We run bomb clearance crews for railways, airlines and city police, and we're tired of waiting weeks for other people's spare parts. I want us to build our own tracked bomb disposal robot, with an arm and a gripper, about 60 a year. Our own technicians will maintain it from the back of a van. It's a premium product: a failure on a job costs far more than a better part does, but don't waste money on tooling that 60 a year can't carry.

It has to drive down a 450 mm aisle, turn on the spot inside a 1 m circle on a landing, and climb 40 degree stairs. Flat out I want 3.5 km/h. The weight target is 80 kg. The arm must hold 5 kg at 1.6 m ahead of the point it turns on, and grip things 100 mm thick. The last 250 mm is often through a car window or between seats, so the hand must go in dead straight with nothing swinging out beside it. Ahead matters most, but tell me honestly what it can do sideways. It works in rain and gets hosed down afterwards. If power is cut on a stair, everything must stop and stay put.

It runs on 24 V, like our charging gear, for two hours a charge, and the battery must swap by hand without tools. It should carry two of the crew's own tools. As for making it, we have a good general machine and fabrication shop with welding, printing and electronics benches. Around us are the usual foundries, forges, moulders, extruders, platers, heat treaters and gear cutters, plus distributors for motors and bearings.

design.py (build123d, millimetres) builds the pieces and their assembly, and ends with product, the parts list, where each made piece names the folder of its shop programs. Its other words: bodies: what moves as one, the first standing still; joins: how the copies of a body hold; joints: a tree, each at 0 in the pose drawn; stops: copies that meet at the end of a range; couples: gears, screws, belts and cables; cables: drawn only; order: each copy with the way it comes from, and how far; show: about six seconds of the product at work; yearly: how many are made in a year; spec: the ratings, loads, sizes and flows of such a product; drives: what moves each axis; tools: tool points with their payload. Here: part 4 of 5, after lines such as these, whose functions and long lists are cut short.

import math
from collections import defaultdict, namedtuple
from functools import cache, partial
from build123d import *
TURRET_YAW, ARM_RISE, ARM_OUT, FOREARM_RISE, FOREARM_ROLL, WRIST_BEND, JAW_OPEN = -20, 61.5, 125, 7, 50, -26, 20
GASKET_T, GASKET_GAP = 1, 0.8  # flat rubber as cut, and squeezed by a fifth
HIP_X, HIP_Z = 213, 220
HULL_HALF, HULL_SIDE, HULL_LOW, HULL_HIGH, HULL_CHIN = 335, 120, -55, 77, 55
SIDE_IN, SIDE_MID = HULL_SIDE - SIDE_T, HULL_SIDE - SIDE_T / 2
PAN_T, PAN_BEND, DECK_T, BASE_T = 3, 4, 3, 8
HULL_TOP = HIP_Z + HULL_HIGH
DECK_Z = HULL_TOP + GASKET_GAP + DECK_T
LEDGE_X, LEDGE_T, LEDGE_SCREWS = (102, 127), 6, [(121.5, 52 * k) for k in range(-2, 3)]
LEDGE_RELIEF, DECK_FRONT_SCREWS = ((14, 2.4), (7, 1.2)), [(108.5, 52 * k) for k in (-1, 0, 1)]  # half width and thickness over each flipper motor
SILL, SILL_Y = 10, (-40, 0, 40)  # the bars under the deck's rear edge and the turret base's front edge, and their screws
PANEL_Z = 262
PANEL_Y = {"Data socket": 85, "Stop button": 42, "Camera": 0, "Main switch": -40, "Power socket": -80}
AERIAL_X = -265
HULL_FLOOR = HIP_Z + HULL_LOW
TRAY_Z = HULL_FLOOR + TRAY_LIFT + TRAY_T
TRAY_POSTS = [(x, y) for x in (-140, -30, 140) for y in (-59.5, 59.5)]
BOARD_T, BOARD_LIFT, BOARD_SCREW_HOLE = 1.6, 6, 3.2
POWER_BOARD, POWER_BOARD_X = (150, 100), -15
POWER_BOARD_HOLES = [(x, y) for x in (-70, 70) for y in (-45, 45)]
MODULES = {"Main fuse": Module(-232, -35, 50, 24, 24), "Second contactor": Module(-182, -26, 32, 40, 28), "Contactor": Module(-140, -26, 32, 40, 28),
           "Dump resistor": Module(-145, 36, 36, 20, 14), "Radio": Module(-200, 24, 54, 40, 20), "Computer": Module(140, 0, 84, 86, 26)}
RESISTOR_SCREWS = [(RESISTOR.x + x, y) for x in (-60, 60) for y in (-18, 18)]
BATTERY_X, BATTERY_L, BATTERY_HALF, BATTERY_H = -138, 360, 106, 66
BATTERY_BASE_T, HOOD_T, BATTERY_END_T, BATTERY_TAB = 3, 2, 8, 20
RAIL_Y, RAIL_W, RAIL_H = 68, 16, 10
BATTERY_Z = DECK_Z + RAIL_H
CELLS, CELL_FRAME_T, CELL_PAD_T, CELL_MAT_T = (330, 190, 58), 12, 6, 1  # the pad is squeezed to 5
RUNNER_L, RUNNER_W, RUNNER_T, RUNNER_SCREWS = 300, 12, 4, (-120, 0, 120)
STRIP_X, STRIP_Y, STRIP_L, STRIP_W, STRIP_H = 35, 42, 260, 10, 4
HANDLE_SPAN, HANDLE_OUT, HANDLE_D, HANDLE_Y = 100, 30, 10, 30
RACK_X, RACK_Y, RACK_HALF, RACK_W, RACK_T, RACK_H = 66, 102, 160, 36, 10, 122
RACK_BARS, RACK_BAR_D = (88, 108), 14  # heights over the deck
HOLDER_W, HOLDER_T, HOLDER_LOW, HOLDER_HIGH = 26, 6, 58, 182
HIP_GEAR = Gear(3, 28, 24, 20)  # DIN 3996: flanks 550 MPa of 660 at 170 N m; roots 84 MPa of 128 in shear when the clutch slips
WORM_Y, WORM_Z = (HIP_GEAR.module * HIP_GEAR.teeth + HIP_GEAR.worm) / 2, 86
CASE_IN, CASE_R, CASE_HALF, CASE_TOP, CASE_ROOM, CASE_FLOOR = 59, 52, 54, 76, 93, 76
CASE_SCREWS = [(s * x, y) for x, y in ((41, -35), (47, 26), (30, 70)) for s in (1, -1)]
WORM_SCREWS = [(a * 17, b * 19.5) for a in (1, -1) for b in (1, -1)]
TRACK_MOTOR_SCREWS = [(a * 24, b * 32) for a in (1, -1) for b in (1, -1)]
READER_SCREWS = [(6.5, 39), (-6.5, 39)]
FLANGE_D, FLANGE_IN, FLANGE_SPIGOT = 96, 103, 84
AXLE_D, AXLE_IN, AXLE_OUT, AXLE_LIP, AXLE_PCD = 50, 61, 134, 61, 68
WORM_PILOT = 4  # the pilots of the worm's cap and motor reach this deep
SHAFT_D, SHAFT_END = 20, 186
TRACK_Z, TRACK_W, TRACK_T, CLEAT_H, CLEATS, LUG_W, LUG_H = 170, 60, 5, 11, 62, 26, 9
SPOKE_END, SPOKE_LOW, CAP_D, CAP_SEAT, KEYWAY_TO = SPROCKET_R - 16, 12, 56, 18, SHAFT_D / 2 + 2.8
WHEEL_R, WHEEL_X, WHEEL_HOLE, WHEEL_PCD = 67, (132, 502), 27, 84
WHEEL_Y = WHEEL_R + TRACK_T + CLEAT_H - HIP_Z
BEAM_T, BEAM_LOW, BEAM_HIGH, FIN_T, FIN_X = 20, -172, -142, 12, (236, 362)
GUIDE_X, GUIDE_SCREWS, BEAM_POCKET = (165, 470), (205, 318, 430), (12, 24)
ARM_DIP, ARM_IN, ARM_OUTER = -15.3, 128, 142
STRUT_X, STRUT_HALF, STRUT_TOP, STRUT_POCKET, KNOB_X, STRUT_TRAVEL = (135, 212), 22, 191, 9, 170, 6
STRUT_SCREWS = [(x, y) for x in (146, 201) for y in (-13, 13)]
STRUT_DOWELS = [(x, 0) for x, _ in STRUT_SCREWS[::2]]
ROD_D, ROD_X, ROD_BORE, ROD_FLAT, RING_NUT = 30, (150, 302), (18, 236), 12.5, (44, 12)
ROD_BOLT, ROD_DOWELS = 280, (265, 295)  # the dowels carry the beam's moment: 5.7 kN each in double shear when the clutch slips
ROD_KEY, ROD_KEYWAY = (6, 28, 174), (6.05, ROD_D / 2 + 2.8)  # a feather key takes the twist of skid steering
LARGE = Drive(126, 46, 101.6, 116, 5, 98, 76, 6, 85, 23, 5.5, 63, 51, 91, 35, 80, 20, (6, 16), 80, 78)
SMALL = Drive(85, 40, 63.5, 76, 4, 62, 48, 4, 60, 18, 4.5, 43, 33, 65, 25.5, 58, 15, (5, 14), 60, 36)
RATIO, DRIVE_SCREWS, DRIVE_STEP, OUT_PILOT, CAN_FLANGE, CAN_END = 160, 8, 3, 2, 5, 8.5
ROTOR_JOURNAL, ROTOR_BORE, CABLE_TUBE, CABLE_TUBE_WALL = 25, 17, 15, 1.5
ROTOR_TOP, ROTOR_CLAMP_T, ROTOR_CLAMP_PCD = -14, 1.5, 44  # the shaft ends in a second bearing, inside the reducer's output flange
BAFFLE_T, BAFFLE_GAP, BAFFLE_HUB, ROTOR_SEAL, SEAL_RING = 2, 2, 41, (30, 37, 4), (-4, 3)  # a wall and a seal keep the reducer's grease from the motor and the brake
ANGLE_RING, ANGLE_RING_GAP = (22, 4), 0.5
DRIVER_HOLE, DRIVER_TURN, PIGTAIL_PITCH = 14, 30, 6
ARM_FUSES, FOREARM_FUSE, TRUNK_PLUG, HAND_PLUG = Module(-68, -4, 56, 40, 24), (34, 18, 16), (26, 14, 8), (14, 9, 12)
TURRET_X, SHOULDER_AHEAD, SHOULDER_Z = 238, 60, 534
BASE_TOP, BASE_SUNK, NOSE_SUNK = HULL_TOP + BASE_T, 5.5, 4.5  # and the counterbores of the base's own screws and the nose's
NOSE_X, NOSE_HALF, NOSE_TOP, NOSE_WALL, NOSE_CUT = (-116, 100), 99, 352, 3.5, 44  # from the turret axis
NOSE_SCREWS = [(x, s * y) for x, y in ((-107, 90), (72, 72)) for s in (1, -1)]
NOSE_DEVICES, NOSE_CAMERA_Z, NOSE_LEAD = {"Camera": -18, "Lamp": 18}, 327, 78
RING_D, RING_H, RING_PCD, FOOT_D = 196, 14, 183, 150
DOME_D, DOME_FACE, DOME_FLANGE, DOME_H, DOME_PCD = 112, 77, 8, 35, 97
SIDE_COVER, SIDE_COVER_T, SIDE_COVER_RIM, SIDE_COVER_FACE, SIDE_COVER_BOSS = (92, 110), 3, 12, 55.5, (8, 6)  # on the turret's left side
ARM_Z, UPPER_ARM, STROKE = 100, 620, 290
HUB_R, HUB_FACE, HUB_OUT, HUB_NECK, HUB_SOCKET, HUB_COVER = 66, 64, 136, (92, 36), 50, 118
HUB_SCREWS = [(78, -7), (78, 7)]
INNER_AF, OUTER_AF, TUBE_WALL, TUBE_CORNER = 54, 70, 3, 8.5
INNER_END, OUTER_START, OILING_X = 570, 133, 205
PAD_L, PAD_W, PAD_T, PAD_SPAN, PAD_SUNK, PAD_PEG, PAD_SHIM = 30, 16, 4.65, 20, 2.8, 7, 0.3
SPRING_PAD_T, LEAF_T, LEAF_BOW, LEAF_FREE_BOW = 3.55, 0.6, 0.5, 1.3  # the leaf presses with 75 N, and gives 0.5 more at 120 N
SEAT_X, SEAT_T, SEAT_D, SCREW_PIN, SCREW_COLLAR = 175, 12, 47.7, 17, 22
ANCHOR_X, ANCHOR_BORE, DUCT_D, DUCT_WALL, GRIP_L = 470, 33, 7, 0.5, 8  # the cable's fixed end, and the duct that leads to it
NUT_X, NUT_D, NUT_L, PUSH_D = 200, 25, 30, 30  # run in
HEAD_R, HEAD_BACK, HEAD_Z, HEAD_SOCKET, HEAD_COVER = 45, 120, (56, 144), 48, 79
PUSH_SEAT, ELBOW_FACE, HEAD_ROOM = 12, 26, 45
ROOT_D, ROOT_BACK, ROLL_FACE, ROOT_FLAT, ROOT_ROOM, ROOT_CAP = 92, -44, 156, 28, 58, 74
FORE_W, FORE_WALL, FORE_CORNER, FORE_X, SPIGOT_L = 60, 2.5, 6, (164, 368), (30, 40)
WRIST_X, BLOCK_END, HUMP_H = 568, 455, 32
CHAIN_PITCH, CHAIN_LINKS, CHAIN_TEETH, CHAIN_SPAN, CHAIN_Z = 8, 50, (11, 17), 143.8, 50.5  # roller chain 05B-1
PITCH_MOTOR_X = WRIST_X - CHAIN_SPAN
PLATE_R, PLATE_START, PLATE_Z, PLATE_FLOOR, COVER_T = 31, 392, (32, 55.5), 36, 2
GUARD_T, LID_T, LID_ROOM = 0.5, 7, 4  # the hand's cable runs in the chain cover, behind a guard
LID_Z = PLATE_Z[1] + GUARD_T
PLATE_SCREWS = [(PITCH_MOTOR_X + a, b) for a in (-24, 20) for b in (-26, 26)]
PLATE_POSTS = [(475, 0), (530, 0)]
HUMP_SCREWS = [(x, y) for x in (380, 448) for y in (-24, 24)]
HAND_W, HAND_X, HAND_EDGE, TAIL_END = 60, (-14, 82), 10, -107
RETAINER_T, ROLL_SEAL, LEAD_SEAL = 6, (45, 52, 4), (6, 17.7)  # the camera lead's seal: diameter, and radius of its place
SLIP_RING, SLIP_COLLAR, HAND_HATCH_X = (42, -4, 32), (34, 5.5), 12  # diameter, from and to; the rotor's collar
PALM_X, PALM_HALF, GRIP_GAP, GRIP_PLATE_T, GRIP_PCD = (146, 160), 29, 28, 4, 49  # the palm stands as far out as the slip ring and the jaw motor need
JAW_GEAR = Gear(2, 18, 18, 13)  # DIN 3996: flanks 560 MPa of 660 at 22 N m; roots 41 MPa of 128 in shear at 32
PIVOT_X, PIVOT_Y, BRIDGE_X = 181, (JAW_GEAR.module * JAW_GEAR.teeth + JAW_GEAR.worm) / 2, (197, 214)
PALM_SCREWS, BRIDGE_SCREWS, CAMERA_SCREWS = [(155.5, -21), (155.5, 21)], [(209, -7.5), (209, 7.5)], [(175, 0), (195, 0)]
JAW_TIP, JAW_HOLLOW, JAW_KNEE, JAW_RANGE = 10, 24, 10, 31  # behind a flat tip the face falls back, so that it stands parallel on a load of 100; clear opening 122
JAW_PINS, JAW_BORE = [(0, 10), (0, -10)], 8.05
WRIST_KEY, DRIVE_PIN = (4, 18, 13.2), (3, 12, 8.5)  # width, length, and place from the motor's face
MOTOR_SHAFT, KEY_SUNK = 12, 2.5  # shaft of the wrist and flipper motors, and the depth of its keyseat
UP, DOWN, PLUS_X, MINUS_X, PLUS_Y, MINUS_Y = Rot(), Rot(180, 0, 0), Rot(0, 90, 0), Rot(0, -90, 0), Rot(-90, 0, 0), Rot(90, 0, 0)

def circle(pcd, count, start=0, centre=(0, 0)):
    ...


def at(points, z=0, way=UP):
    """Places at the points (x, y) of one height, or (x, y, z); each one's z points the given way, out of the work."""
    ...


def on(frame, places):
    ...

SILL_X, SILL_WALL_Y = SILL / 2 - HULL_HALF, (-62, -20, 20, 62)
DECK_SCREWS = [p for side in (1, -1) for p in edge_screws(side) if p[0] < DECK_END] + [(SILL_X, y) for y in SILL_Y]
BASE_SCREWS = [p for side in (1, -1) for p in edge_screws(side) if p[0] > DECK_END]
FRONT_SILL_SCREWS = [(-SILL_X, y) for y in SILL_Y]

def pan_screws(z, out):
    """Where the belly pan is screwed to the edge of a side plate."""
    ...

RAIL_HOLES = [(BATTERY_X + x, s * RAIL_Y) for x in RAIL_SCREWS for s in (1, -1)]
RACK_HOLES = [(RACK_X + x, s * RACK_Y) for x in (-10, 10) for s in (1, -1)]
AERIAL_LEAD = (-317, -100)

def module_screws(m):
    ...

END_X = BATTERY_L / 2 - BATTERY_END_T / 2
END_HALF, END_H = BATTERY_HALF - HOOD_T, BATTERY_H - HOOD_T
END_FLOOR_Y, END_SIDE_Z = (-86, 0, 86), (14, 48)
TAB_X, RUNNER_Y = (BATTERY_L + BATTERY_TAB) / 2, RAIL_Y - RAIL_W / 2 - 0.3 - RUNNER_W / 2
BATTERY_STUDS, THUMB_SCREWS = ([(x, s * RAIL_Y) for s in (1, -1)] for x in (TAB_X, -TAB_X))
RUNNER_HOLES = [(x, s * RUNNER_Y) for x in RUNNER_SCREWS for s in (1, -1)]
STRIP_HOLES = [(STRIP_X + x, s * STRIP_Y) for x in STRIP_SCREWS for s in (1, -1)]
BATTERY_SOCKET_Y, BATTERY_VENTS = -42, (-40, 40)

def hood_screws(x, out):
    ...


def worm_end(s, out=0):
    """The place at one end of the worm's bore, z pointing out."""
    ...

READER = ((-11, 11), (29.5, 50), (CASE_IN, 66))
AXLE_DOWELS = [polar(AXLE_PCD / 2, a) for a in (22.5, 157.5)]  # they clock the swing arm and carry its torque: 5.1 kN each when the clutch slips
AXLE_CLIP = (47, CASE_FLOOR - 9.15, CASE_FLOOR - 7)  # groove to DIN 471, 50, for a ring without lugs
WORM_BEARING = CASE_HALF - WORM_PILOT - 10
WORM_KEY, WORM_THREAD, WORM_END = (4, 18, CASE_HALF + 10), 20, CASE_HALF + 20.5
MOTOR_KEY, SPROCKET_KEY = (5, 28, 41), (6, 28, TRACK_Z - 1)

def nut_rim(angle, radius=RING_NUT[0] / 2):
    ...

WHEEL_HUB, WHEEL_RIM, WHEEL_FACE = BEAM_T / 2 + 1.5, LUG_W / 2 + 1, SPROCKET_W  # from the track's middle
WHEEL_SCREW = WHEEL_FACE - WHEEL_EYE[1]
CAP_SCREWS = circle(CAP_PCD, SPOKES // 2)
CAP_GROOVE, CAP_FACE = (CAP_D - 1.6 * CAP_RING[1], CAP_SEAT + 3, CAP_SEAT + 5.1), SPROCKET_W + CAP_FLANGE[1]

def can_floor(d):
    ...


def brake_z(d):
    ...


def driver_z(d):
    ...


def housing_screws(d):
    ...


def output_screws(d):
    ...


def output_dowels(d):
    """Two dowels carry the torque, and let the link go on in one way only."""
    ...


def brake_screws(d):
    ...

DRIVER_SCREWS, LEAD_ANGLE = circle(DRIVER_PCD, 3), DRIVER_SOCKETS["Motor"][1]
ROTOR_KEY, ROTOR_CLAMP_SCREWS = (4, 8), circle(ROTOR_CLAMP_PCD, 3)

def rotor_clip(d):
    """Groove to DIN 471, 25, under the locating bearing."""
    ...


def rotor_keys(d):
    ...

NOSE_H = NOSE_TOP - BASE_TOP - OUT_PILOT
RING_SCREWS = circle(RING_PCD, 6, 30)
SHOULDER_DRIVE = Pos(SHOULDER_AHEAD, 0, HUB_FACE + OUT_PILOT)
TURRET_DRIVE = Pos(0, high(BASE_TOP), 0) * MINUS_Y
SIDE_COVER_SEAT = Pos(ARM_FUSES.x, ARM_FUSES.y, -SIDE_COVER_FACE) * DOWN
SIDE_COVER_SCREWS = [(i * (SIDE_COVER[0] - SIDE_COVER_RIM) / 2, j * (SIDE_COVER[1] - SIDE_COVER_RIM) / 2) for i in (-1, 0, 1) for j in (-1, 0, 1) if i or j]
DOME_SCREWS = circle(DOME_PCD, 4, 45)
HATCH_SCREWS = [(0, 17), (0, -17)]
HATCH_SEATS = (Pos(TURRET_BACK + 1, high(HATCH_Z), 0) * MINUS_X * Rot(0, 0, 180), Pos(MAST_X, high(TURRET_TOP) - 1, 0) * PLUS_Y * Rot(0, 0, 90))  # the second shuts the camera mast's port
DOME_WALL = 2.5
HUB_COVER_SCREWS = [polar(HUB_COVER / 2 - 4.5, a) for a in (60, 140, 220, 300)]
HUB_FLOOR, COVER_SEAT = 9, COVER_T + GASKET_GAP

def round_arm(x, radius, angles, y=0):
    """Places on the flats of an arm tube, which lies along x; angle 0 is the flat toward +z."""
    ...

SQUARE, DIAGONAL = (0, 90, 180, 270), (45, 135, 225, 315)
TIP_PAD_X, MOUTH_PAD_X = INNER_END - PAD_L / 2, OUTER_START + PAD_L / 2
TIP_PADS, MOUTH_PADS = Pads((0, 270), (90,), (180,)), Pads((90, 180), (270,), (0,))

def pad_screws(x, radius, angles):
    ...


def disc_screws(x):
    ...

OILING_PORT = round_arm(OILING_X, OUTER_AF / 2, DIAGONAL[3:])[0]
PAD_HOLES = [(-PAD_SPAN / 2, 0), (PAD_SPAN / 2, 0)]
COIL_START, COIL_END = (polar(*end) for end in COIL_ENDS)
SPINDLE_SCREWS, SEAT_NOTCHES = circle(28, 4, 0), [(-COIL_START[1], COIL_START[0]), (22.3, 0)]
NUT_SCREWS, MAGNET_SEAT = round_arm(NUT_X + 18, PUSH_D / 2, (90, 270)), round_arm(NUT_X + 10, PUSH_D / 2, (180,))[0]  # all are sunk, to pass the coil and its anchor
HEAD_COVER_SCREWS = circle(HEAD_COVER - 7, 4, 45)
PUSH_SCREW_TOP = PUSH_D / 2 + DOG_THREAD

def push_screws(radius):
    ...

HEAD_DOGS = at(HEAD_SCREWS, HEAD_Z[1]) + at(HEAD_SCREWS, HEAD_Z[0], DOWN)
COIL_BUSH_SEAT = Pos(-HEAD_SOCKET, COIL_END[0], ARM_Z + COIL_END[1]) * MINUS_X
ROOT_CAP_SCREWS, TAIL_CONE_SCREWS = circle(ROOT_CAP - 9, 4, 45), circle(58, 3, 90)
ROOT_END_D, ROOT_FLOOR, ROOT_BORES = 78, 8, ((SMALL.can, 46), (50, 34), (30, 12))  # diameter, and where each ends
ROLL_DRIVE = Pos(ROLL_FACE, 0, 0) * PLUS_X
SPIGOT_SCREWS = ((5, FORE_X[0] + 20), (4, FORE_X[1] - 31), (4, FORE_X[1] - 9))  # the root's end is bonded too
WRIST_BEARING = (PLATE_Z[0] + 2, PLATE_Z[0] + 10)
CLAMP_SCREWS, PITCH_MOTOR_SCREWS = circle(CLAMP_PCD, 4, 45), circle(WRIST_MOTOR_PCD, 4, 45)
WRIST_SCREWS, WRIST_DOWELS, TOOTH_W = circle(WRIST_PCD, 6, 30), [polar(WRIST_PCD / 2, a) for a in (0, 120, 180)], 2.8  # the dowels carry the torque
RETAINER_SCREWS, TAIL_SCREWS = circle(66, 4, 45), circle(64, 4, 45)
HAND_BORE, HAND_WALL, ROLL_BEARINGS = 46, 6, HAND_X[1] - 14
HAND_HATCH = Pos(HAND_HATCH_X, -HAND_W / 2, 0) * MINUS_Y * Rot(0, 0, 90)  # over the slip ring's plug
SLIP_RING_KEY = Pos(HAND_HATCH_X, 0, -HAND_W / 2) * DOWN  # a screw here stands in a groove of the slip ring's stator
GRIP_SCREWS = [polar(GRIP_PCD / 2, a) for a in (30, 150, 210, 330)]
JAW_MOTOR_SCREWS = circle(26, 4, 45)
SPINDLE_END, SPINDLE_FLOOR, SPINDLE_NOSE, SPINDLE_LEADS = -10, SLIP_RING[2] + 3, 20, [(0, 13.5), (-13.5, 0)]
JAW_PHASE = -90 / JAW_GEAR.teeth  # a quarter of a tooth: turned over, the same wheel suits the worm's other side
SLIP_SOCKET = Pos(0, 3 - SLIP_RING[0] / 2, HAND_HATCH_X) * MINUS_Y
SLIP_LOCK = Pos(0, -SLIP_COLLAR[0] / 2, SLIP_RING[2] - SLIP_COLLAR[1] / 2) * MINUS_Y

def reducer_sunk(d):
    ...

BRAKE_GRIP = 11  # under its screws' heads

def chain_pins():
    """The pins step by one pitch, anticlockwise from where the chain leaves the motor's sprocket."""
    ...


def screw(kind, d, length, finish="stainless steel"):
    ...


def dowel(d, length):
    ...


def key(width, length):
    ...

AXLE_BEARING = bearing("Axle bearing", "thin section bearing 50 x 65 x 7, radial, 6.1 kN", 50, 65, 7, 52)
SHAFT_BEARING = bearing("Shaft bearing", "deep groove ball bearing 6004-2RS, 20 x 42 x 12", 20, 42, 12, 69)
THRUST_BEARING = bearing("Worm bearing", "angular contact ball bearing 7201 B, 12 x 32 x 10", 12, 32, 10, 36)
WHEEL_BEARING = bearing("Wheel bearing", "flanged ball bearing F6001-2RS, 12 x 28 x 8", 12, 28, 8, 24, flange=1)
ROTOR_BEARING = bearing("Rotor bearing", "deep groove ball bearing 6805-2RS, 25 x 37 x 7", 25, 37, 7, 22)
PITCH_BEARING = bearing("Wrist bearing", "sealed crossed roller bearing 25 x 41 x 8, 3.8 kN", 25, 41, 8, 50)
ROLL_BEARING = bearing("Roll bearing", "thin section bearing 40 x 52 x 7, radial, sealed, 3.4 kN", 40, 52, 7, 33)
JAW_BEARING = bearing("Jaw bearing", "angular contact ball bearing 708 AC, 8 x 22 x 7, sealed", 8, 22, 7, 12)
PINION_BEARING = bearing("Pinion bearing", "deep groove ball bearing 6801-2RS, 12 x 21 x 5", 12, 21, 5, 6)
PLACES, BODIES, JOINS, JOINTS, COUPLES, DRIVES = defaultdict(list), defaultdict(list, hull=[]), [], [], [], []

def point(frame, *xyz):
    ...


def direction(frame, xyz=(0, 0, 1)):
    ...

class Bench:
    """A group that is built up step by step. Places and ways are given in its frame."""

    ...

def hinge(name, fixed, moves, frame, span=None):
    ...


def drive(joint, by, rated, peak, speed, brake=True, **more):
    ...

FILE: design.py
def pressed(names, into):
    JOINS.extend([name, into, "press"] for name in names)


def cover_up(bench, cover, gasket, seat_place, bolt, points, under_heads=COVER_T):
    """cover: a piece, or a group that is built on it."""
    bench.put(gasket, seat_place, seat_place)
    if isinstance(cover, Bench):
        bench.fit(cover, seat_place, 120)
    else:
        bench.put(cover, seat_place * Pos(0, 0, GASKET_GAP), seat_place)
    bench.fasten(bolt, on(seat_place, at(points, GASKET_GAP + under_heads)))


def wrist_motor(name, face, fixed, turning, turn=UP):
    """A wrist actuator with its key laid in."""
    m = Bench(name, face, fixed)
    motor = [m.copy("Wrist motor", UP), m.copy("Wrist motor shaft", turn, turning)]
    m.step(motor, UP, 0)
    m.put(key(*WRIST_KEY[:2]), turn * Pos(MOTOR_SHAFT / 2 - KEY_SUNK, 0, WRIST_KEY[2]), turn * PLUS_X, 30, body=turning)
    return m, motor


def panel_device(bench, piece, place, wall):
    name = bench.put(piece, place, place, 80)
    bench.put("Panel nut", place * Pos(0, 0, -wall), place * DOWN, 50)
    return name


SIDES = {"left": Location(Plane((0, 0, HIP_Z), (-1, 0, 0), (0, 1, 0))), "right": Location(Plane((0, 0, HIP_Z), (1, 0, 0), (0, -1, 0)))}
HIPS = {"front right": ("right", 1), "rear right": ("right", -1), "front left": ("left", -1), "rear left": ("left", 1)}  # and the way its flipper points along that side


def hip_frame(hip):
    side, hand = HIPS[hip]
    return SIDES[side] * Pos(hand * HIP_X, 0, 0)


def build_hip(hip):
    frame, hand = hip_frame(hip), HIPS[hip][1]
    flipper, sprocket, worm_body = f"{hip} flipper", f"{hip} sprocket", f"{hip} worm"
    b = Bench(f"{hip} hip", frame, "hull")
    housing = b.put("Hip housing")
    races = [b.put_bearing(AXLE_BEARING, Pos(0, 0, CASE_FLOOR - 7), UP, housing, flipper)]

    gear = Bench(f"{hip} worm wheel", frame, flipper)
    wheel = gear.put("Worm wheel", Rot(0, 0, 90))
    clutch = gear.put("Slip clutch", join=(wheel, "press"))
    b.fit(gear)

    cover = Bench(f"{hip} flange", frame, "hull")
    flange = cover.put("Hip flange")
    races.append(cover.put_bearing(AXLE_BEARING, Pos(0, 0, FLANGE_IN), DOWN, flange, flipper))
    cover.put("Axle seal", Pos(0, 0, HULL_SIDE) * DOWN, join=(flange, "press"))
    b.fit(cover)
    pressed([flange], housing)

    spindle = Bench(f"{hip} axle", frame, flipper)
    axle = spindle.put("Flipper axle", arm_turn(hand))
    pressed(spindle.fasten(dowel(6, 16), on(arm_turn(hand), at(AXLE_DOWELS, ARM_IN - 7))), axle)
    outer = spindle.put_bearing(SHAFT_BEARING, Pos(0, 0, AXLE_OUT - 12), UP, axle, sprocket)
    shaft = spindle.put("Sprocket shaft", way=DOWN, travel=160, body=sprocket)
    pressed([outer, spindle.put_bearing(SHAFT_BEARING, Pos(0, 0, AXLE_IN), DOWN, axle, sprocket)], shaft)
    spindle.put(key(*MOTOR_KEY[:2]), Pos(5, 0, MOTOR_KEY[2]), PLUS_X, body=sprocket)
    b.fit(spindle)
    pressed([*races, clutch], axle)
    b.put("Axle circlip", Pos(0, 0, AXLE_CLIP[2] - 2), DOWN, body=flipper, join=(axle, "snap"))
    b.put("Flipper encoder ring", way=DOWN, body=flipper, join=(axle, "glue"))
    b.put("Flipper encoder reader", way=DOWN)
    b.fasten(screw("Cap", 3, 8), at(READER_SCREWS, READER[2][0] + 4, DOWN))

    along = Location(Plane((0, WORM_Y, WORM_Z), (0, -1, 0), (-hand, 0, 0)))
    worm = b.put("Hip worm", along, along, body=worm_body, lead=round(math.pi * HIP_GEAR.module, 4), at=point(frame * along, 0, 0, 0))
    pressed([b.put_bearing(THRUST_BEARING, end * Pos(0, 0, WORM_BEARING), end, housing, worm_body) for end in (along, along * DOWN)], worm)
    b.put(key(*WORM_KEY[:2]), along * Pos(MOTOR_SHAFT / 2 - KEY_SUNK, 0, WORM_KEY[2]), along * PLUS_X, 30, body=worm_body)
    b.put("Worm shim", worm_end(hand, -WORM_PILOT), worm_end(hand))
    b.put("Worm cap", worm_end(hand), worm_end(hand))
    b.fasten(screw("Button", 4, 12), on(worm_end(hand, 5), at(WORM_SCREWS)))
    motor = b.put_unit(("Flipper motor", "Flipper motor output"), (None, worm_body), along * Pos(0, 0, CASE_HALF), along)
    b.fasten(screw("Cap", 4, 12), on(worm_end(-hand, 5), at(WORM_SCREWS)), travel=170)
    track_motor = [b.copy("Track motor", Rot(0, 0, 90 - 90 * hand)), b.copy("Track motor output", UP, sprocket)]
    b.step(track_motor, DOWN, 120)
    b.fasten(screw("Cap", 5, 16), at(TRACK_MOTOR_SCREWS, CASE_IN - 6, DOWN))

    lift = frame * Pos(0, 0, SIDE_IN) * (UP if hand > 0 else DOWN)
    hinge(flipper, "hull", flipper, lift, (-80, 105))
    if "front" in hip:
        JOINTS[-1]["after"] = {"turret": -TURRET_YAW}  # a front flipper stands upright only beside an arm that points ahead
    hinge(worm_body, "hull", worm_body, frame * along)
    hinge(f"{hip} track", flipper, sprocket, Pos(point(frame, 0, 0, AXLE_OUT)) * PLUS_Y)
    COUPLES.append({"follows": worm_body, "drive": flipper, "ratio": -HIP_GEAR.teeth, "between": [worm, wheel]})
    drive(flipper, motor, 170, 240, 15)  # 10.5 and 15 N m, 28 to 1, at 58%
    drive(f"{hip} track", track_motor, 17, 40, 540, **{"with": flipper})
    return b


def arm_turn(hand):
    return Rot(0, 0, ARM_DIP if hand > 0 else 180 - ARM_DIP)


def build_flipper(b, hip):
    frame, hand = hip_frame(hip), HIPS[hip][1]
    flipper, sprocket = f"{hip} flipper", f"{hip} sprocket"
    b.frame, b.body = frame, flipper
    turn, middle = arm_turn(hand), Pos(0, 0, TRACK_Z) * Rot(0, 90 - 90 * hand, 0)

    swing = Bench(f"{hip} swing arm", frame * turn, flipper)
    arm = swing.put("Swing arm")
    swing.put("Shaft seal", Pos(0, 0, ARM_OUTER) * DOWN, join=(arm, "press"))
    pressed(swing.fasten(dowel(6, 16), at(STRUT_DOWELS, ARM_OUTER - 8)), arm)
    swing.put("Strut block")
    swing.fasten(screw("Cap", 6, 20), at(STRUT_SCREWS, ARM_IN + 6.5, DOWN))
    b.fit(swing)
    b.fasten(screw("Cap", 6, 12), on(turn, at(circle(AXLE_PCD, 8), ARM_OUTER - 8)))

    bogie = Bench(f"{hip} wheel beam", frame, flipper)
    beam = bogie.put("Wheel beam", middle)
    bogie.put("Track guide", middle, MINUS_Y)
    bogie.fasten(screw("Cap", 5, 20), on(middle, at([(x, BEAM_LOW - 10, 0) for x in GUIDE_SCREWS], way=MINUS_Y)))
    stations = {f"{hip} {which} wheel": Pos(hand * x, WHEEL_Y, TRACK_Z) for which, x in zip(("middle", "tip"), WHEEL_X)}
    for wheel, centre in stations.items():
        inner = bogie.put_bearing(WHEEL_BEARING, centre * DOWN * Pos(0, 0, WHEEL_HUB - 8), DOWN, beam, wheel)
        axle = bogie.put("Wheel axle", centre, body=wheel)
        pressed([inner, bogie.put_bearing(WHEEL_BEARING, centre * Pos(0, 0, WHEEL_HUB - 8), UP, beam, wheel)], axle)
        back_disc = bogie.put("Wheel disc", centre * DOWN, DOWN, body=wheel)
        bogie.fasten(screw("Countersunk", 6, 16), [centre * DOWN * Pos(0, 0, WHEEL_SCREW)], wheel)
        hinge(wheel, flipper, wheel, Pos((frame * centre).position) * PLUS_Y)
    along = turn * Pos(0, 0, TRACK_Z) * PLUS_X * Rot(0, 0, 180)
    strut = Bench(f"{hip} strut", frame, flipper)
    fork = strut.put("Strut rod", along)
    strut.put("Ring nut", along * Pos(0, 0, STRUT_X[1]), along)
    strut.fasten("Lock screw", [along * Pos(0, 0, STRUT_X[1]) * nut_rim(0, ROD_D / 2 + 6)])
    keyed = along * Rot(0, 0, -90)
    strut.put(key(*ROD_KEY[:2]), keyed * Pos(ROD_D / 2 - 3.5, 0, ROD_KEY[2]), keyed * PLUS_X, 30)
    bogie.fit(strut, along * DOWN, 60)
    pressed(bogie.fasten(dowel(6, 24), on(turn, at([(x, 0) for x in ROD_DOWELS], TRACK_Z - 12))), fork)
    bogie.fasten(screw("Button", 8, 25), on(turn, at([(ROD_BOLT, 0)], TRACK_Z + 12)))
    b.fit(bogie, along, 100)
    b.fasten("Tension knob", on(turn, at([(KNOB_X, 0)], TRACK_Z + ROD_FLAT + 10)))

    b.put("Seal sleeve", body=sprocket)
    b.put(key(*SPROCKET_KEY[:2]), Pos(SHAFT_D / 2 - 3.5, 0, SPROCKET_KEY[2]), PLUS_X, 30, body=sprocket)
    back_half = b.put("Sprocket half", Pos(0, 0, TRACK_Z) * DOWN, body=sprocket)
    belt = Bench(f"{hip} belt", frame * middle, flipper)
    cord = belt.put("Track cord")
    track = belt.put("Track", join=(cord, "overmould"), in_place="poured")
    b.fit(belt, UP, 120)  # a track goes on and off sideways, with the outer sprocket half and the outer discs off
    half = b.put("Sprocket half", Pos(0, 0, TRACK_Z), body=sprocket)
    b.put("End washer", Pos(0, 0, TRACK_Z + CAP_SEAT), body=sprocket)
    b.fasten(screw("Button", 8, 16), at([(0, 0)], TRACK_Z + CAP_SEAT + 3), sprocket)
    lid = Bench(f"{hip} hub cap", frame * Pos(0, 0, TRACK_Z), sprocket)
    cap = lid.put("Hub cap")
    pressed([cap], lid.put("Cap seal", Pos(0, 0, sum(CAP_GROOVE[1:]) / 2), DOWN))
    b.fit(lid, UP, 120)
    b.fasten(screw("Button", 4, 8), at(CAP_SCREWS, TRACK_Z + CAP_FACE), sprocket)
    for wheel, centre in stations.items():
        disc = b.put("Wheel disc", centre, body=wheel)
        b.fasten(screw("Countersunk", 6, 16), [centre * Pos(0, 0, WHEEL_SCREW)], wheel)
        COUPLES.append({"follows": wheel, "drive": f"{hip} track", "between": [disc, half] if "middle" in wheel else [back_disc, back_half], "belt": track})
    b.frame, b.body = UP, "hull"


def build_hull(b):
    """Each side plate goes on with its two hips."""
    pan = Bench("belly pan", SIDES["right"], "hull")
    pan.put("Belly pan")
    pan.frame = UP
    pan.put("Blind plug", Pos(0, 0, HULL_FLOOR - PAN_T) * DOWN, DOWN)
    pan.put("Brake resistor", Pos(0, 0, HULL_FLOOR))
    pan.fasten(screw("Button", 4, 10), at(RESISTOR_SCREWS, HULL_FLOOR - PAN_T, DOWN))
    pan.put("Deck sill", Pos(SILL_X, 0, HULL_TOP))
    pan.fasten(screw("Button", 4, 12), at([(-HULL_HALF - PAN_T, y, HULL_TOP - SILL / 2) for y in SILL_WALL_Y], way=MINUS_X))
    for piece, y in PANEL_Y.items():
        panel_device(pan, piece, Pos(-HULL_HALF - PAN_T, y, PANEL_Z) * MINUS_X, PAN_T)
    b.fit(pan)
    for side, frame in SIDES.items():
        wall = Bench(f"{side} side", frame, "hull")
        wall.put("Side plate")
        for hip, (its_side, hand) in HIPS.items():
            if its_side == side:
                wall.fit(build_hip(hip), DOWN, 100)
                wall.fasten(screw("Button", 6, 20), at([(hand * HIP_X + x, y) for x, y in CASE_SCREWS], HULL_SIDE))
        b.fit(wall, UP, 150)
        b.fasten(screw("Button", 4, 12), on(frame, pan_screws(SIDE_MID, PAN_T)))


def build_electronics(b):
    """The tray stays in the hull, and every lead is plugged from above while the deck is off. The fuses are changed there too."""
    tray = Bench("electronics", Pos(0, 0, TRAY_Z), "hull")
    tray.put("Tray")
    for piece, m in MODULES.items():
        tray.put(piece, Pos(m.x, m.y, 0))
        tray.fasten(screw("Button", 3, 5), on(Pos(m.x, m.y, 0), at(module_screws(m), 2)))
    board = Pos(POWER_BOARD_X, 0, 0)
    tray.fasten("Board post", on(board, at(POWER_BOARD_HOLES)))
    tray.put("Power board", board * Pos(0, 0, BOARD_LIFT))
    tray.fasten(screw("Button", 3, 6), on(board, at(POWER_BOARD_HOLES, BOARD_LIFT + BOARD_T)))
    b.fasten("Tray post", at(TRAY_POSTS, HULL_FLOOR), travel=140)
    b.fasten(screw("Button", 4, 10), at(TRAY_POSTS, HULL_FLOOR - PAN_T, DOWN))
    b.fit(tray, UP, 80)
    b.fasten(screw("Button", 4, 10), at(TRAY_POSTS, TRAY_Z))


def build_deck(b):
    """The deck is only a lid: it is laid on its gasket from above and screwed down all round, and just the aerial's lead passes it."""
    deck = Bench("deck", Pos(0, 0, DECK_Z), "hull")
    deck.put("Deck", Pos(0, 0, -DECK_T))
    deck.put("Grommet", Pos(*AERIAL_LEAD, 0))
    for s in (1, -1):
        upright = Pos(RACK_X, s * RACK_Y, 0) * Rot(90, 0, 0)
        deck.put("Rack upright", upright)
        deck.put("Battery rail", Pos(BATTERY_X, s * RAIL_Y, 0))
    deck.fasten(screw("Cap", 5, 12), at(RACK_HOLES, -DECK_T, DOWN))
    deck.fasten(screw("Button", 4, 12), at(RAIL_HOLES, -DECK_T, DOWN))
    for z in RACK_BARS:
        deck.put("Rack bar", Pos(RACK_X, 0, z) * PLUS_Y, PLUS_Y, 330)
    deck.fasten(screw("Set", 5, 10), at([(RACK_X + RACK_BAR_D / 2 + 10, s * RACK_Y, z) for s in (1, -1) for z in RACK_BARS], way=PLUS_X))
    for s, way in ((1, PLUS_Y), (-1, MINUS_Y)):
        deck.put("Tool holder", Pos(RACK_X, s * (RACK_HALF - HOLDER_T), 0) * Rot(0, 0, 90 + 90 * s) * Rot(90, 0, 0), way)
        deck.fasten(screw("Button", 6, 16), at([(RACK_X, s * RACK_HALF, z) for z in RACK_BARS], way=way))
    deck.fasten("Battery stud", at([(BATTERY_X + x, y) for x, y in BATTERY_STUDS], RAIL_H), travel=20)
    b.put("Deck gasket", Pos(0, 0, HULL_TOP), UP, 12, then=(Rot(0, -20, 0), 400))
    b.fit(deck, UP, 12, (Rot(0, -20, 0), 400))
    b.fasten(screw("Button", 4, 10), at(DECK_FRONT_SCREWS, DECK_Z), travel=20)
    aerial = (AERIAL_X, -SIDE_MID)
    b.fasten(screw("Button", 5, 12), at([p for p in DECK_SCREWS if p != aerial], DECK_Z))
    b.fasten("Aerial", at([aerial], DECK_Z))


BATTERY = Pos(BATTERY_X, 0, BATTERY_Z + BATTERY_BASE_T)
BATTERY_BACK = BATTERY * Pos(-END_X, 0, 0)
BATTERY_SOCKET = BATTERY_BACK * Pos(-BATTERY_END_T / 2, BATTERY_SOCKET_Y, END_H / 2 + 3) * MINUS_X
HULL_SOCKET = Pos(-HULL_HALF - PAN_T, PANEL_Y["Power socket"], PANEL_Z) * MINUS_X


def build_battery(b):
    back = Bench("battery back", BATTERY_BACK, "hull")
    back.put("Battery back")
    back.put("Battery handle", Pos(-BATTERY_END_T / 2, HANDLE_Y, END_H - 18) * MINUS_X * Rot(0, 0, 90), MINUS_X)
    back.fasten(screw("Button", 5, 12), at([(3 - BATTERY_END_T / 2, HANDLE_Y + s * HANDLE_SPAN / 2, END_H - 18) for s in (1, -1)], way=PLUS_X))
    back.frame = UP
    panel_device(back, "Power socket", BATTERY_SOCKET, 3)
    box = Bench("battery", BATTERY, "hull")
    base = box.put("Battery base", Pos(0, 0, -BATTERY_BASE_T))
    for s in (1, -1):
        box.put("Battery runner", Pos(0, s * RUNNER_Y, -BATTERY_BASE_T - RUNNER_T), DOWN)
    box.fasten(screw("Countersunk", 3, 6), at(RUNNER_HOLES))
    box.put("Cell frame", join=(base, "glue"))
    mat = box.put("Cell mat", join=(base, "glue"))
    box.put("Cells", Pos(0, 0, CELL_MAT_T), join=(mat, "glue"))
    box.fit(back, MINUS_X)
    front = Bench("battery front", BATTERY * Pos(END_X, 0, 0) * Rot(0, 0, 180), "hull")
    front.put("Battery front")
    for y in BATTERY_VENTS:  # they breathe in daily use, and open wide before the hood's seams feel a venting cell
        panel_device(front, "Battery vent", Pos(-BATTERY_END_T / 2, y, END_H / 2 + 3) * MINUS_X, 3)
    box.fit(front, PLUS_X)
    box.fasten(screw("Button", 4, 10), at([(s * END_X, y) for s in (1, -1) for y in (END_FLOOR_Y)], -BATTERY_BASE_T, DOWN))
    hood = Bench("battery hood", BATTERY, "hull")
    top = hood.put("Battery hood")
    for s in (1, -1):
        hood.put("Accessory strip", Pos(STRIP_X, s * STRIP_Y, BATTERY_H))
    hood.fasten(screw("Button", 3, 6), at(STRIP_HOLES, END_H, DOWN), travel=90)
    hood.put("Cell pad", Pos(0, 0, END_H - CELL_PAD_T), DOWN, join=(top, "glue"))
    box.fit(hood)
    box.fasten(screw("Button", 4, 10), hood_screws(END_X, HOOD_T) + hood_screws(-END_X, HOOD_T))
    b.fit(box, MINUS_X, 30, (UP, 600))
    b.fasten("Thumb screw", on(BATTERY, at(THUMB_SCREWS)), travel=120)  # their heads stand clear above the pack
    b.fasten("Power plug", [BATTERY_SOCKET, HULL_SOCKET], travel=40)


ARM_DRIVES = {}
# Lasting and peak torque, at 65% efficiency. Large: the motor's 2.4 N m and the driver's 14 A (3.2 N m) set them, less 0.04 for the seal. Small: the reducer sets them
LARGE_TORQUE, SMALL_TORQUE = (245, 328), (75, 123)


def build_drive(b, joint, size, frame, fixed, moves, turn, span, rating, sense=UP):
    """Builds an arm drive on its own bench and screws it into the link that b holds. fixed carries its housing; moves carries its output, which stands turned by turn."""
    d, rotor_body = {"Large": LARGE, "Small": SMALL}[size], f"{joint} rotor"
    ARM_DRIVES[joint] = d, frame, fixed
    g = Bench(f"{joint} drive", frame, fixed)
    can = g.put(f"{size} motor can")
    race = g.put_bearing(ROTOR_BEARING, Pos(0, 0, can_floor(d) - 7), UP, can, rotor_body)
    g.put("Rotor clamp", Pos(0, 0, can_floor(d)))
    g.fasten(screw("Button", 3, 8), at(ROTOR_CLAMP_SCREWS, can_floor(d) + ROTOR_CLAMP_T))
    stator = g.put(f"{size} stator", join=(can, "glue"))
    spindle = Bench(f"{joint} rotor", frame, rotor_body)
    shaft = spindle.put(f"{size} rotor shaft")
    rotor = spindle.put(f"{size} rotor", join=(shaft, "glue"))
    spindle.put("Seal ring", Pos(0, 0, -d.length), join=(shaft, "glue"))
    keys = [Pos(ROTOR_JOURNAL / 2 - 2.5, 0, z) for z in rotor_keys(d)]
    spindle.put(key(*ROTOR_KEY), keys[0], PLUS_X, 30)
    g.fit(spindle)
    pressed([race], shaft)
    g.put("Rotor circlip", Pos(0, 0, rotor_clip(d)[2] - 1.2), DOWN, body=rotor_body, join=(shaft, "snap"))
    g.put(key(*ROTOR_KEY), keys[1], PLUS_X, 40, body=rotor_body)
    wall = Bench(f"{joint} baffle", frame, fixed)
    plate = wall.put(f"{size} baffle", join=(can, "glue"))  # the retaining compound also seals its rim
    wall.put("Rotor seal", Pos(0, 0, BAFFLE_T - d.length - ROTOR_SEAL[2]), join=(plate, "press"))
    g.fit(wall, UP, 120)
    gear = Bench(f"{joint} reducer", frame, fixed)
    _, output = parts = [gear.copy(f"{size} reducer housing", UP), gear.copy(f"{size} reducer output", Rot(0, 0, turn), moves)]
    gear.step(parts, UP, 0)
    gear.put_bearing(ROTOR_BEARING, Pos(0, 0, ROTOR_TOP - 7), DOWN, output, rotor_body, moves)  # the shaft floats in this one
    wave = gear.put(f"{size} wave generator", way=DOWN, body=rotor_body)
    pressed(gear.fasten(dowel(*d.dowel), on(Rot(0, 0, turn), at(output_dowels(d), -d.dowel[1] / 2)), moves), output)
    g.fit(gear, UP, 120)
    JOINS.append([wave, shaft, "glue"])  # retaining compound, beside the key
    g.put_unit((f"{size} brake", f"{size} brake disc"), (fixed, rotor_body), Pos(0, 0, brake_z(d)), DOWN)
    g.fasten(screw("Cap", 3, 18), at(brake_screws(d), brake_z(d) - BRAKE_GRIP, DOWN))
    tube = g.put(f"{size} cable tube", way=DOWN, travel=130, body=moves, join=(output, "glue"))
    g.put("Output encoder ring", Pos(0, 0, driver_z(d) + ANGLE_RING_GAP), DOWN, body=moves, join=(tube, "glue"))
    g.fasten("Board post", at(DRIVER_SCREWS, brake_z(d) - d.brake_h, DOWN))
    g.put({"Large": "Driver board", "Small": "Small driver board"}[size], Pos(0, 0, driver_z(d)) * DOWN * Rot(0, 0, DRIVER_TURN), DOWN)
    g.fasten(screw("Button", 3, 6), at(DRIVER_SCREWS, driver_z(d) - BOARD_T, DOWN))
    inside = b.frame.inverse() * frame
    b.fit(g, inside, 140)
    b.fasten(screw("Cap", d.screw, {5: 50, 4: 45}[d.screw], "blackened steel"), on(inside, at(housing_screws(d), -reducer_sunk(d))), fixed)  # class 12.9
    parent, child = (moves, fixed) if joint == "turret" else (fixed, moves)
    hinge(joint, parent, child, frame * sense, span)
    hinge(rotor_body, fixed, rotor_body, frame * Pos(0, 0, can_floor(d)) * (sense * DOWN if joint == "turret" else sense))
    COUPLES.append({"follows": rotor_body, "drive": joint, "ratio": -RATIO, "between": [wave, output], "unit": True})
    drive(joint, (stator, rotor), *rating)


TURRET = Pos(TURRET_X, 0, SHOULDER_Z) * Rot(0, 0, TURRET_YAW) * Rot(90, 0, 0)
ARM = TURRET * Pos(SHOULDER_AHEAD, 0, 0) * Rot(0, 0, ARM_RISE)
SLIDE = ARM * Pos(ARM_OUT, 0, ARM_Z)
HEAD = ARM * Pos(UPPER_ARM + ARM_OUT, 0, 0)
ROOT = HEAD * Rot(0, 0, FOREARM_RISE - ARM_RISE)
FOREARM = ROOT * Rot(FOREARM_ROLL, 0, 0)
HAND = FOREARM * Pos(WRIST_X, 0, 0) * Rot(0, 0, WRIST_BEND)
NOSE = Pos(TURRET_X, 0, BASE_TOP + OUT_PILOT)


def build_turret(b):
    t = Bench("turret", TURRET, "turret")
    t.put("Turret housing")
    turret_drive = TURRET * TURRET_DRIVE
    build_drive(t, "turret", "Large", turret_drive, "turret", "hull", TURRET_YAW, (-200 - TURRET_YAW, 200 - TURRET_YAW), (*LARGE_TORQUE, 30), DOWN)
    build_drive(t, "shoulder", "Large", TURRET * SHOULDER_DRIVE, "turret", "upper arm", ARM_RISE, (-20 - ARM_RISE, 180 - ARM_RISE), (*LARGE_TORQUE, 15))
    for hatch in HATCH_SEATS:
        cover_up(t, "Service hatch", "Hatch gasket", hatch, screw("Button", 3, 6), HATCH_SCREWS)

    cover = Bench("nose", NOSE, "hull")
    cover.put("Nose")
    for piece, y in NOSE_DEVICES.items():
        panel_device(cover, piece, Pos(NOSE_X[1], y, NOSE_CAMERA_Z - NOSE.position.Z) * PLUS_X, NOSE_WALL)
    ring = cover.put("Turret ring", Pos(0, 0, NOSE_H))
    cover.fasten(screw("Cap", 4, 10), at(RING_SCREWS, NOSE_H + RING_H - 10))
    cover.put("Turret seal", Pos(0, 0, NOSE_H + RING_H - 1) * DOWN, join=(ring, "press"))
    base = Bench("turret base", Pos(0, 0, HULL_TOP), "hull")
    base.put("Turret base", Pos(TURRET_X, 0, BASE_T))
    base.put("Deck ledge", way=DOWN)
    base.fasten(screw("Cap", 3, 8), at(LEDGE_SCREWS, 3.5 - LEDGE_T, DOWN))
    base.put("Deck sill", Pos(-SILL_X, 0, 0) * Rot(0, 0, 180), DOWN)
    base.fasten(screw("Cap", 5, 12), at(FRONT_SILL_SCREWS, BASE_T + OUT_PILOT - BASE_SUNK))
    t.frame, t.body = Pos(TURRET_X, 0, BASE_TOP), "hull"
    t.fit(cover, DOWN, 80)
    t.fit(base, DOWN, 120)
    t.fasten(screw("Cap", 6, 20), at(output_screws(LARGE), -BASE_T, DOWN))
    t.fasten(screw("Cap", 4, 12), at(NOSE_SCREWS, NOSE_SUNK - BASE_T, DOWN))
    b.fit(t, UP, 60)
    b.fasten(screw("Cap", 5, 12), at(BASE_SCREWS, BASE_TOP + OUT_PILOT - BASE_SUNK), travel=20)
    b.fasten(screw("Button", 4, 12), at([(HULL_HALF + PAN_T, y, HULL_TOP - SILL / 2) for y in SILL_WALL_Y], way=PLUS_X))


END_SWITCHES = (NUT_X + 20, NUT_X + STROKE)
HUB_PLUG = Pos(30, 0, HUB_FACE + OUT_PILOT + HUB_FLOOR)
SPRING_PAD_Z = PAD_SHIM + LEAF_BOW + LEAF_T


def pad_stack(pads):
    """The flats that the fixed pads lie on, each with the shim under it."""
    return [(a, PAD_SHIM) for a in pads.shimmed] + [(a, 0) for a in pads.free]

def build_upper_arm(b):
    axis = ARM * Pos(0, 0, ARM_Z)
    ram = Bench("telescope drive", axis, "upper arm")
    face = Pos(SEAT_X, 0, 0) * PLUS_X
    motor_seat = ram.put("Motor seat", face)
    nut_place = Pos(NUT_X + ARM_OUT, 0, 0) * PLUS_X
    motor = ram.put_unit(("Telescope motor", "Telescope motor shaft"), (None, "lead screw"), face, MINUS_X, 60)
    ram.fasten(screw("Cap", 3, 12), on(face, at(SPINDLE_SCREWS, SEAT_T - 5)))
    lead_screw, nut = ram.copy("Lead screw", face, "lead screw"), ram.copy("Lead nut", nut_place, "slide")
    ram.step([lead_screw, nut], PLUS_X, 60)
    pressed(ram.fasten(dowel(4, 18), [face * Pos(-9, 0, SCREW_PIN) * PLUS_X], "lead screw"), motor[1])
    ram.frame, ram.body = SLIDE, "slide"
    push = ram.put("Push tube", way=PLUS_X, travel=260)
    ram.fasten(screw("Countersunk", 3, 6), NUT_SCREWS)
    ram.put("Switch magnet", MAGNET_SEAT * Pos(0, 0, (NUT_D - PUSH_D) / 2), MAGNET_SEAT, join=(push, "glue"))
    ram.frame, ram.body = axis, "upper arm"
    duct = ram.put("Cable duct", Pos(0, *COIL_START) * PLUS_X, PLUS_X, 60, join=(motor_seat, "glue"))
    anchor = ram.put("Coil anchor", Pos(ANCHOR_X, 0, 0) * PLUS_X, PLUS_X, 260, join=(duct, "glue"))
    ram.put("Coil grip", Pos(ANCHOR_X + SEAT_T, *COIL_START) * PLUS_X, PLUS_X, 260, join=(anchor, "press"))

    t = Bench("telescope", axis, "upper arm")
    inner = t.put("Inner tube")
    for x in END_SWITCHES:
        t.put("End switch", Pos(x, 0, TUBE_WALL - INNER_AF / 2), PLUS_X, 400, join=(inner, "glue"))
    t.fit(ram, PLUS_X, 540)
    t.fasten(screw("Countersunk", 3, 8), disc_screws(SEAT_X) + disc_screws(ANCHOR_X))
    flat = INNER_AF / 2
    pressed(t.fasten(dowel(3, 6), pad_screws(TIP_PAD_X, flat - 2.5, TIP_PADS.sprung)), inner)
    t.fasten("Pad shim", round_arm(TIP_PAD_X, flat, TIP_PADS.shimmed + TIP_PADS.sprung))
    t.fasten("Pad leaf", round_arm(TIP_PAD_X, flat + PAD_SHIM, TIP_PADS.sprung))
    t.fasten("Spring pad", round_arm(TIP_PAD_X, flat + SPRING_PAD_Z, TIP_PADS.sprung))
    for a, shim in pad_stack(TIP_PADS):
        t.fasten("Tip pad", round_arm(TIP_PAD_X, flat + shim, (a,)))
        t.fasten(screw("Button", 3, 5), pad_screws(TIP_PAD_X, flat + shim + PAD_T - PAD_SUNK, (a,)))
    t.frame, t.body = SLIDE, "slide"
    outer = t.put("Outer tube", way=PLUS_X, travel=480)
    in_mouth = lambda a, lift: round_arm(MOUTH_PAD_X, OUTER_AF / 2 - TUBE_WALL - lift, (a,))[0] * DOWN
    for a in MOUTH_PADS.shimmed + MOUTH_PADS.sprung:
        t.put("Pad shim", in_mouth(a, 0), MINUS_X, 280)
    for a, shim in pad_stack(MOUTH_PADS):
        pad = Bench(f"mouth pad {len(PLACES['Mouth pad']) + 1}", SLIDE * in_mouth(a, shim), "slide")
        pressed_into = pad.put("Mouth pad")
        pressed(pad.fasten("Pad insert", at(PAD_HOLES, way=DOWN)), pressed_into)
        t.fit(pad, MINUS_X, 280)
    for piece, lift in (("Pad leaf", PAD_SHIM), ("Spring pad", SPRING_PAD_Z)):
        t.put(piece, in_mouth(*MOUTH_PADS.sprung, lift), MINUS_X, 280)
    t.fasten(screw("Button", 3, 6), pad_screws(MOUTH_PAD_X, OUTER_AF / 2, SQUARE))  # the sprung pad floats on the ends of its two
    t.put("Blind plug", OILING_PORT, OILING_PORT)
    t.put("Wiper", Pos(OUTER_START, 0, 0) * MINUS_X, MINUS_X, 240, join=(outer, "glue"))
    t.frame, t.body = ARM, "upper arm"
    hub = t.put("Shoulder hub", way=MINUS_X, join=(inner, "glue"))  # for good: the drive comes out at the tube's other end
    t.fasten("Dog screw", at(HUB_SCREWS, HUB_OUT) + at(HUB_SCREWS, HUB_FACE, DOWN))
    b.frame, b.body = ARM, "upper arm"
    b.fit(t, UP, 40)
    b.fasten(screw("Cap", 6, 20), at(output_screws(LARGE), HUB_FACE + OUT_PILOT + HUB_FLOOR), travel=90)
    b.put("Trunk plug", HUB_PLUG, join=(hub, "glue"))
    JOINTS.append({"name": "telescope", "type": "slide", "on": "upper arm", "moves": "slide", "at": point(SLIDE, OUTER_START, 0, 0), "axis": direction(ARM * PLUS_X), "range": [-ARM_OUT, STROKE - ARM_OUT]})
    hinge("lead screw", "upper arm", "lead screw", axis * face)
    COUPLES.append({"follows": "lead screw", "drive": "telescope", "ratio": -360 / 4, "between": [lead_screw, nut], "unit": True})
    drive("telescope", motor, 1150, 1800, 30, brake=False)  # 2.1 and 3.3 N m at 35%; level and run out with its payload, pads and keys take 3.4 kN and rub with 680 to 1020 N

    head = Bench("elbow head", HEAD, "slide")
    name = head.put("Elbow head")
    head.put("Coil bush", COIL_BUSH_SEAT, MINUS_X, join=(name, "press"))
    bend = FOREARM_RISE - ARM_RISE
    build_drive(head, "elbow", "Small", HEAD * Pos(0, 0, ELBOW_FACE) * DOWN, "slide", "forearm root", -bend, (-170 - bend, 100 - bend), (*SMALL_TORQUE, 25), DOWN)
    b.frame, b.body = HEAD, "slide"
    b.fit(head, PLUS_X, 100)
    JOINS.append([name, outer, "glue"])  # head and tube come off together, once the mouth pads and the push tube's two screws are out
    b.fasten("Dog screw", HEAD_DOGS + push_screws(PUSH_SCREW_TOP))


def build_forearm(b):
    b.frame, b.body = ROOT, "forearm root"
    b.put("Forearm root", way=DOWN)
    b.fasten(screw("Cap", 4, 16), at(output_screws(SMALL), ELBOW_FACE - ROOT_FLOOR, DOWN), travel=90)
    tail = Pos(ROOT_BACK, 0, 0) * MINUS_X
    b.put("Tail cone", tail, tail)
    b.fasten(screw("Cap", 3, 10), on(tail, at(TAIL_CONE_SCREWS, 4)))
    build_drive(b, "forearm roll", "Small", ROOT * ROLL_DRIVE, "forearm root", "forearm", FOREARM_ROLL, (-180 - FOREARM_ROLL, 180 - FOREARM_ROLL), (*SMALL_TORQUE, 45))
    b.frame, b.body = FOREARM, "forearm"
    flange = b.put("Forearm flange", way=PLUS_X)
    b.fasten(screw("Cap", 4, 16), on(ROLL_DRIVE, at(output_screws(SMALL), FORE_X[0] - ROLL_FACE + 1)))
    b.put("Forearm tube", way=PLUS_X, join=(flange, "glue"))

    w = Bench("wrist", FOREARM, "forearm")
    plate = w.put("Wrist plate")
    axis, motor_axis = Pos(WRIST_X, 0, 0), Pos(PITCH_MOTOR_X, 0, 0)
    race = w.put_bearing(PITCH_BEARING, axis * Pos(0, 0, WRIST_BEARING[0]), UP, plate, "hand")
    w.put("Bearing clamp", axis * Pos(0, 0, WRIST_BEARING[1]))
    w.fasten(screw("Button", 3, 10), on(axis, at(CLAMP_SCREWS, WRIST_BEARING[1] + COVER_T)))
    turn = Rot(0, 0, MOTOR_SPROCKET_TURN)
    keyed, motor = wrist_motor("pitch motor", FOREARM * motor_axis * Pos(0, 0, PLATE_Z[0]), "forearm", "wrist motor", turn)
    w.fit(keyed, DOWN, 60)
    w.fasten(screw("Countersunk", 4, 10), on(motor_axis, at(PITCH_MOTOR_SCREWS, PLATE_FLOOR)))
    pinion = w.put("Motor sprocket", motor_axis * turn, body="wrist motor", join=(motor[1], "glue"))
    bend = axis * Rot(0, 0, WRIST_BEND)
    sprocket = w.put("Wrist sprocket", bend, body="hand")
    pressed([race], sprocket)
    w.fit(build_hand(), DOWN, 80)
    w.fasten(screw("Cap", 3, 20), on(bend, at(WRIST_SCREWS, CHAIN_Z + TOOTH_W / 2 - 5.9)), "hand")
    chain = w.put("Chain", in_place="wound")  # on fixed centres, with about a degree of play; a worn one is changed under its guard
    w.put("Wrist block", way=DOWN)
    w.put("Chain guard")
    lid = Bench("chain cover", FOREARM, "forearm")
    lid.put_bearing(PINION_BEARING, motor_axis * Pos(0, 0, LID_Z), DOWN, lid.put("Chain cover"), "wrist motor")
    w.fit(lid, UP, 60)  # it centres on the motor's shaft
    w.fasten(screw("Button", 4, 40), at(PLATE_SCREWS, LID_Z + LID_T))
    w.fasten(screw("Button", 3, 12), at(PLATE_POSTS, LID_Z + LID_T))
    w.put("Wrist hump", way=DOWN)
    w.fasten(screw("Cap", 3, 10), at(HUMP_SCREWS, -FORE_W / 2 - 4, DOWN))
    b.fit(w, PLUS_X, 60)
    for size, x in SPIGOT_SCREWS:
        b.fasten(screw("Button", size, 2 * size), round_arm(x, FORE_W / 2, SQUARE), travel=20)
    hinge("wrist", "forearm", "hand", FOREARM * axis * Pos(0, 0, WRIST_BEARING[0]), (-110 - WRIST_BEND, 110 - WRIST_BEND))
    hinge("wrist motor", "forearm", "wrist motor", FOREARM * motor_axis * Pos(0, 0, PLATE_Z[0]))
    COUPLES.append({"follows": "wrist motor", "drive": "wrist", "between": [pinion, sprocket], "belt": chain})
    drive("wrist", motor, 17.5, 26, 45)


FUSE_BOX = SIDE_COVER_SEAT * Pos(0, 0, GASKET_GAP) * DOWN * Rot(0, 0, 90)
ELBOW_PLUG = Pos(14, 0, HEAD_Z[1] - COVER_T) * DOWN * Rot(0, 0, 90)
ROOT_FUSE = Pos(0, 0, DOME_WALL - GASKET_GAP - ROOT_D / 2)


def close_arm(b):
    """The covers go on last. Each link's lead ends in a keyed plug under one of them, and the fuses sit on their inner faces."""
    b.frame, b.body = TURRET, "turret"
    lid = Bench("turret cover", TURRET, "turret")
    lid.put("Turret cover", SIDE_COVER_SEAT * Pos(0, 0, GASKET_GAP))
    lid.put("Arm fuse box", FUSE_BOX)
    lid.fasten(screw("Button", 3, 5), on(FUSE_BOX, at(module_screws(ARM_FUSES), 2)))
    cover_up(b, lid, "Turret gasket", SIDE_COVER_SEAT, screw("Button", 3, 8), SIDE_COVER_SCREWS, SIDE_COVER_T)
    cover_up(b, "Shoulder dome", "Dome gasket", Pos(SHOULDER_AHEAD, 0, -DOME_FACE) * DOWN, screw("Cap", 4, 10), DOME_SCREWS, 4)
    b.frame, b.body = ARM, "upper arm"
    cover_up(b, "Hub cover", "Hub gasket", Pos(0, 0, HUB_OUT - COVER_SEAT), screw("Button", 3, 8), HUB_COVER_SCREWS)
    b.frame, b.body = HEAD, "slide"
    lid = Bench("elbow cover", HEAD, "slide")
    cover = lid.put("Elbow cover", Pos(0, 0, HEAD_Z[1] - COVER_T))
    lid.put("Trunk plug", ELBOW_PLUG, DOWN, join=(cover, "glue"))
    cover_up(b, lid, "Elbow gasket", Pos(0, 0, HEAD_Z[1] - COVER_SEAT), screw("Button", 3, 8), HEAD_COVER_SCREWS)
    b.frame, b.body = ROOT, "forearm root"
    lid = Bench("root cap", ROOT, "forearm root")
    cover = lid.put("Root cap", Pos(0, 0, -ROOT_FLAT - GASKET_GAP) * DOWN)
    lid.put("Forearm fuse box", ROOT_FUSE, join=(cover, "glue"))
    cover_up(b, lid, "Root gasket", Pos(0, 0, -ROOT_FLAT) * DOWN, screw("Cap", 3, 10), ROOT_CAP_SCREWS, 4)
    b.frame, b.body = UP, "hull"


MOTOR_SPROCKET_TURN = math.degrees(math.atan2(chain_pins()[-2].Y, chain_pins()[-2].X - PITCH_MOTOR_X))


def build_hand():
    h = Bench("hand", HAND, "hand")
    body = h.put("Hand body")
    pressed(h.fasten(dowel(3, 10), at(WRIST_DOWELS, PLATE_Z[0] - 5)), body)
    back, front, spin = Pos(HAND_X[0], 0, 0) * MINUS_X, Pos(HAND_X[1], 0, 0) * PLUS_X, PLUS_X
    keyed, motor = wrist_motor("roll motor", HAND * Pos(HAND_X[0], 0, 0) * spin, "hand", "gripper")
    h.fit(keyed, MINUS_X, 120)
    h.fasten(screw("Button", 4, 12), on(Pos(HAND_X[0] + HAND_WALL, 0, 0) * spin, at(PITCH_MOTOR_SCREWS)), travel=120)
    h.put("Hand tail", back, back)
    h.fasten(screw("Cap", 3, 10), on(back, at(TAIL_SCREWS, 4)), travel=110)

    s = Bench("roll spindle", HAND, "gripper")
    spindle = s.put("Roll spindle", spin)
    ring = Bench("roll seal", HAND * front, "hand")
    retainer = ring.put("Bearing retainer")
    ring.put("Roll seal", Pos(0, 0, RETAINER_T) * DOWN, join=(retainer, "press"))
    s.fit(ring, MINUS_X, 120)
    pressed([s.put_bearing(ROLL_BEARING, Pos(x, 0, 0) * spin, MINUS_X, body, "gripper", "hand") for x in (ROLL_BEARINGS + 7, ROLL_BEARINGS)], spindle)
    s.put("Spindle circlip", Pos(ROLL_BEARINGS - 1.75, 0, 0) * spin, MINUS_X, join=(spindle, "snap"))
    s.put_unit(("Slip ring stator", "Slip ring rotor"), ("hand", "gripper"), spin, MINUS_X)
    s.fasten(screw("Set", 3, 6), [spin * SLIP_LOCK * Pos(0, 0, SPINDLE_NOSE / 2 + 6 - SLIP_COLLAR[0] / 2)])
    h.fit(s, PLUS_X, 110)  # it draws out again with its bearings, seal and slip ring, once the plug is pulled
    h.fasten(screw("Button", 3, 12), on(front, at(RETAINER_SCREWS, RETAINER_T)))
    h.fasten(screw("Set", 4, 10), [SLIP_RING_KEY])
    h.put("Hand plug", spin * SLIP_SOCKET, MINUS_Y)
    cover_up(h, "Service hatch", "Hatch gasket", HAND_HATCH, screw("Button", 3, 8), HATCH_SCREWS)  # it keeps the plug home
    hinge("gripper roll", "hand", "gripper", HAND * front)
    drive("gripper roll", motor, 12, 18, 90)

    g = Bench("gripper", HAND, "gripper")
    palm = g.put("Palm")
    face, worm_turn = Pos(PALM_X[0], 0, 0) * spin, Rot(0, 0, -JAW_GEAR.teeth * JAW_OPEN)
    g.put("Lead seal", face * Pos(-LEAD_SEAL[1], 0, 0), PLUS_X, join=(palm, "press"))
    pinned = Bench("jaw motor", HAND * face, "gripper")
    motor = [pinned.copy("Jaw motor", UP), pinned.copy("Jaw motor shaft", worm_turn, "jaw worm")]
    pinned.step(motor, UP, 0)
    across = worm_turn * Pos(-DRIVE_PIN[1] / 2, 0, DRIVE_PIN[2]) * PLUS_X
    pinned.put(dowel(*DRIVE_PIN[:2]), across, across, 30, "jaw worm", (motor[1], "glue"))
    g.fit(pinned, MINUS_X, 60)
    g.fasten(screw("Cap", 3, 10), on(face, at(JAW_MOTOR_SCREWS, 5)))
    worm = g.put("Jaw worm", spin * worm_turn, PLUS_X, body="jaw worm")
    end = Bench("worm bridge", HAND, "gripper")
    pressed([end.put_bearing(JAW_BEARING, Pos(BRIDGE_X[0], 0, 0) * spin, MINUS_X, end.put("Worm bridge"), "jaw worm")], worm)
    g.fit(end, PLUS_X, 30)
    for side in (UP, DOWN):
        plate = g.put("Gripper plate", side * Pos(0, 0, GRIP_GAP / 2), side)
        g.fasten(screw("Button", 4, 12), on(side, at(PALM_SCREWS + BRIDGE_SCREWS, GRIP_GAP / 2 + GRIP_PLATE_T)))
    for name, side, flip in (("jaw", UP, UP), ("other jaw", DOWN, DOWN)):
        pivot = side * Pos(PIVOT_X, PIVOT_Y, 0)
        f = Bench(name, HAND * pivot * Rot(0, 0, JAW_OPEN), name)
        finger = f.put("Finger")
        wheel = f.put("Jaw wheel", flip * Rot(0, 0, JAW_PHASE), MINUS_X)
        pressed(f.fasten(dowel(4, 26), at(JAW_PINS, -13)), finger)
        f.put("Finger pad", UP, MINUS_Y, join=(finger, "glue"))
        g.fit(f, side * PLUS_Y, 60)
        pressed(g.fasten(dowel(8, 36), [Pos(pivot.position) * Pos(0, 0, -18)]), plate)
        hinge(name, "gripper", name, HAND * pivot, (-JAW_OPEN, JAW_RANGE - JAW_OPEN) if name == "jaw" else None)
        COUPLES.append({"follows": "jaw worm", "drive": name, "ratio": -JAW_GEAR.teeth, "between": [worm, wheel]} if name == "jaw" else
                       {"follows": name, "drive": "jaw worm", "ratio": -1 / JAW_GEAR.teeth, "between": [wheel, worm]})
    h.fit(g, PLUS_X, 100)
    for side in (UP, DOWN):
        h.fasten(screw("Cap", 3, 8), on(side * face, at(GRIP_SCREWS[1:3], 4)), "gripper", 12, (side, 60))
    h.put("Gripper camera", Pos(0, 0, GRIP_GAP / 2 + GRIP_PLATE_T), body="gripper")
    h.fasten(screw("Cap", 3, 10), at(CAMERA_SCREWS, GRIP_GAP / 2 + GRIP_PLATE_T + 6), "gripper")
    hinge("jaw worm", "gripper", "jaw worm", HAND * face)
    drive("jaw", motor, 22, 32, 5)
    return h


LINE = Bench("robot", UP, "hull")
build_hull(LINE)
build_electronics(LINE)
build_turret(LINE)
build_deck(LINE)
build_upper_arm(LINE)
build_forearm(LINE)
close_arm(LINE)
for hip in HIPS:
    build_flipper(LINE, hip)
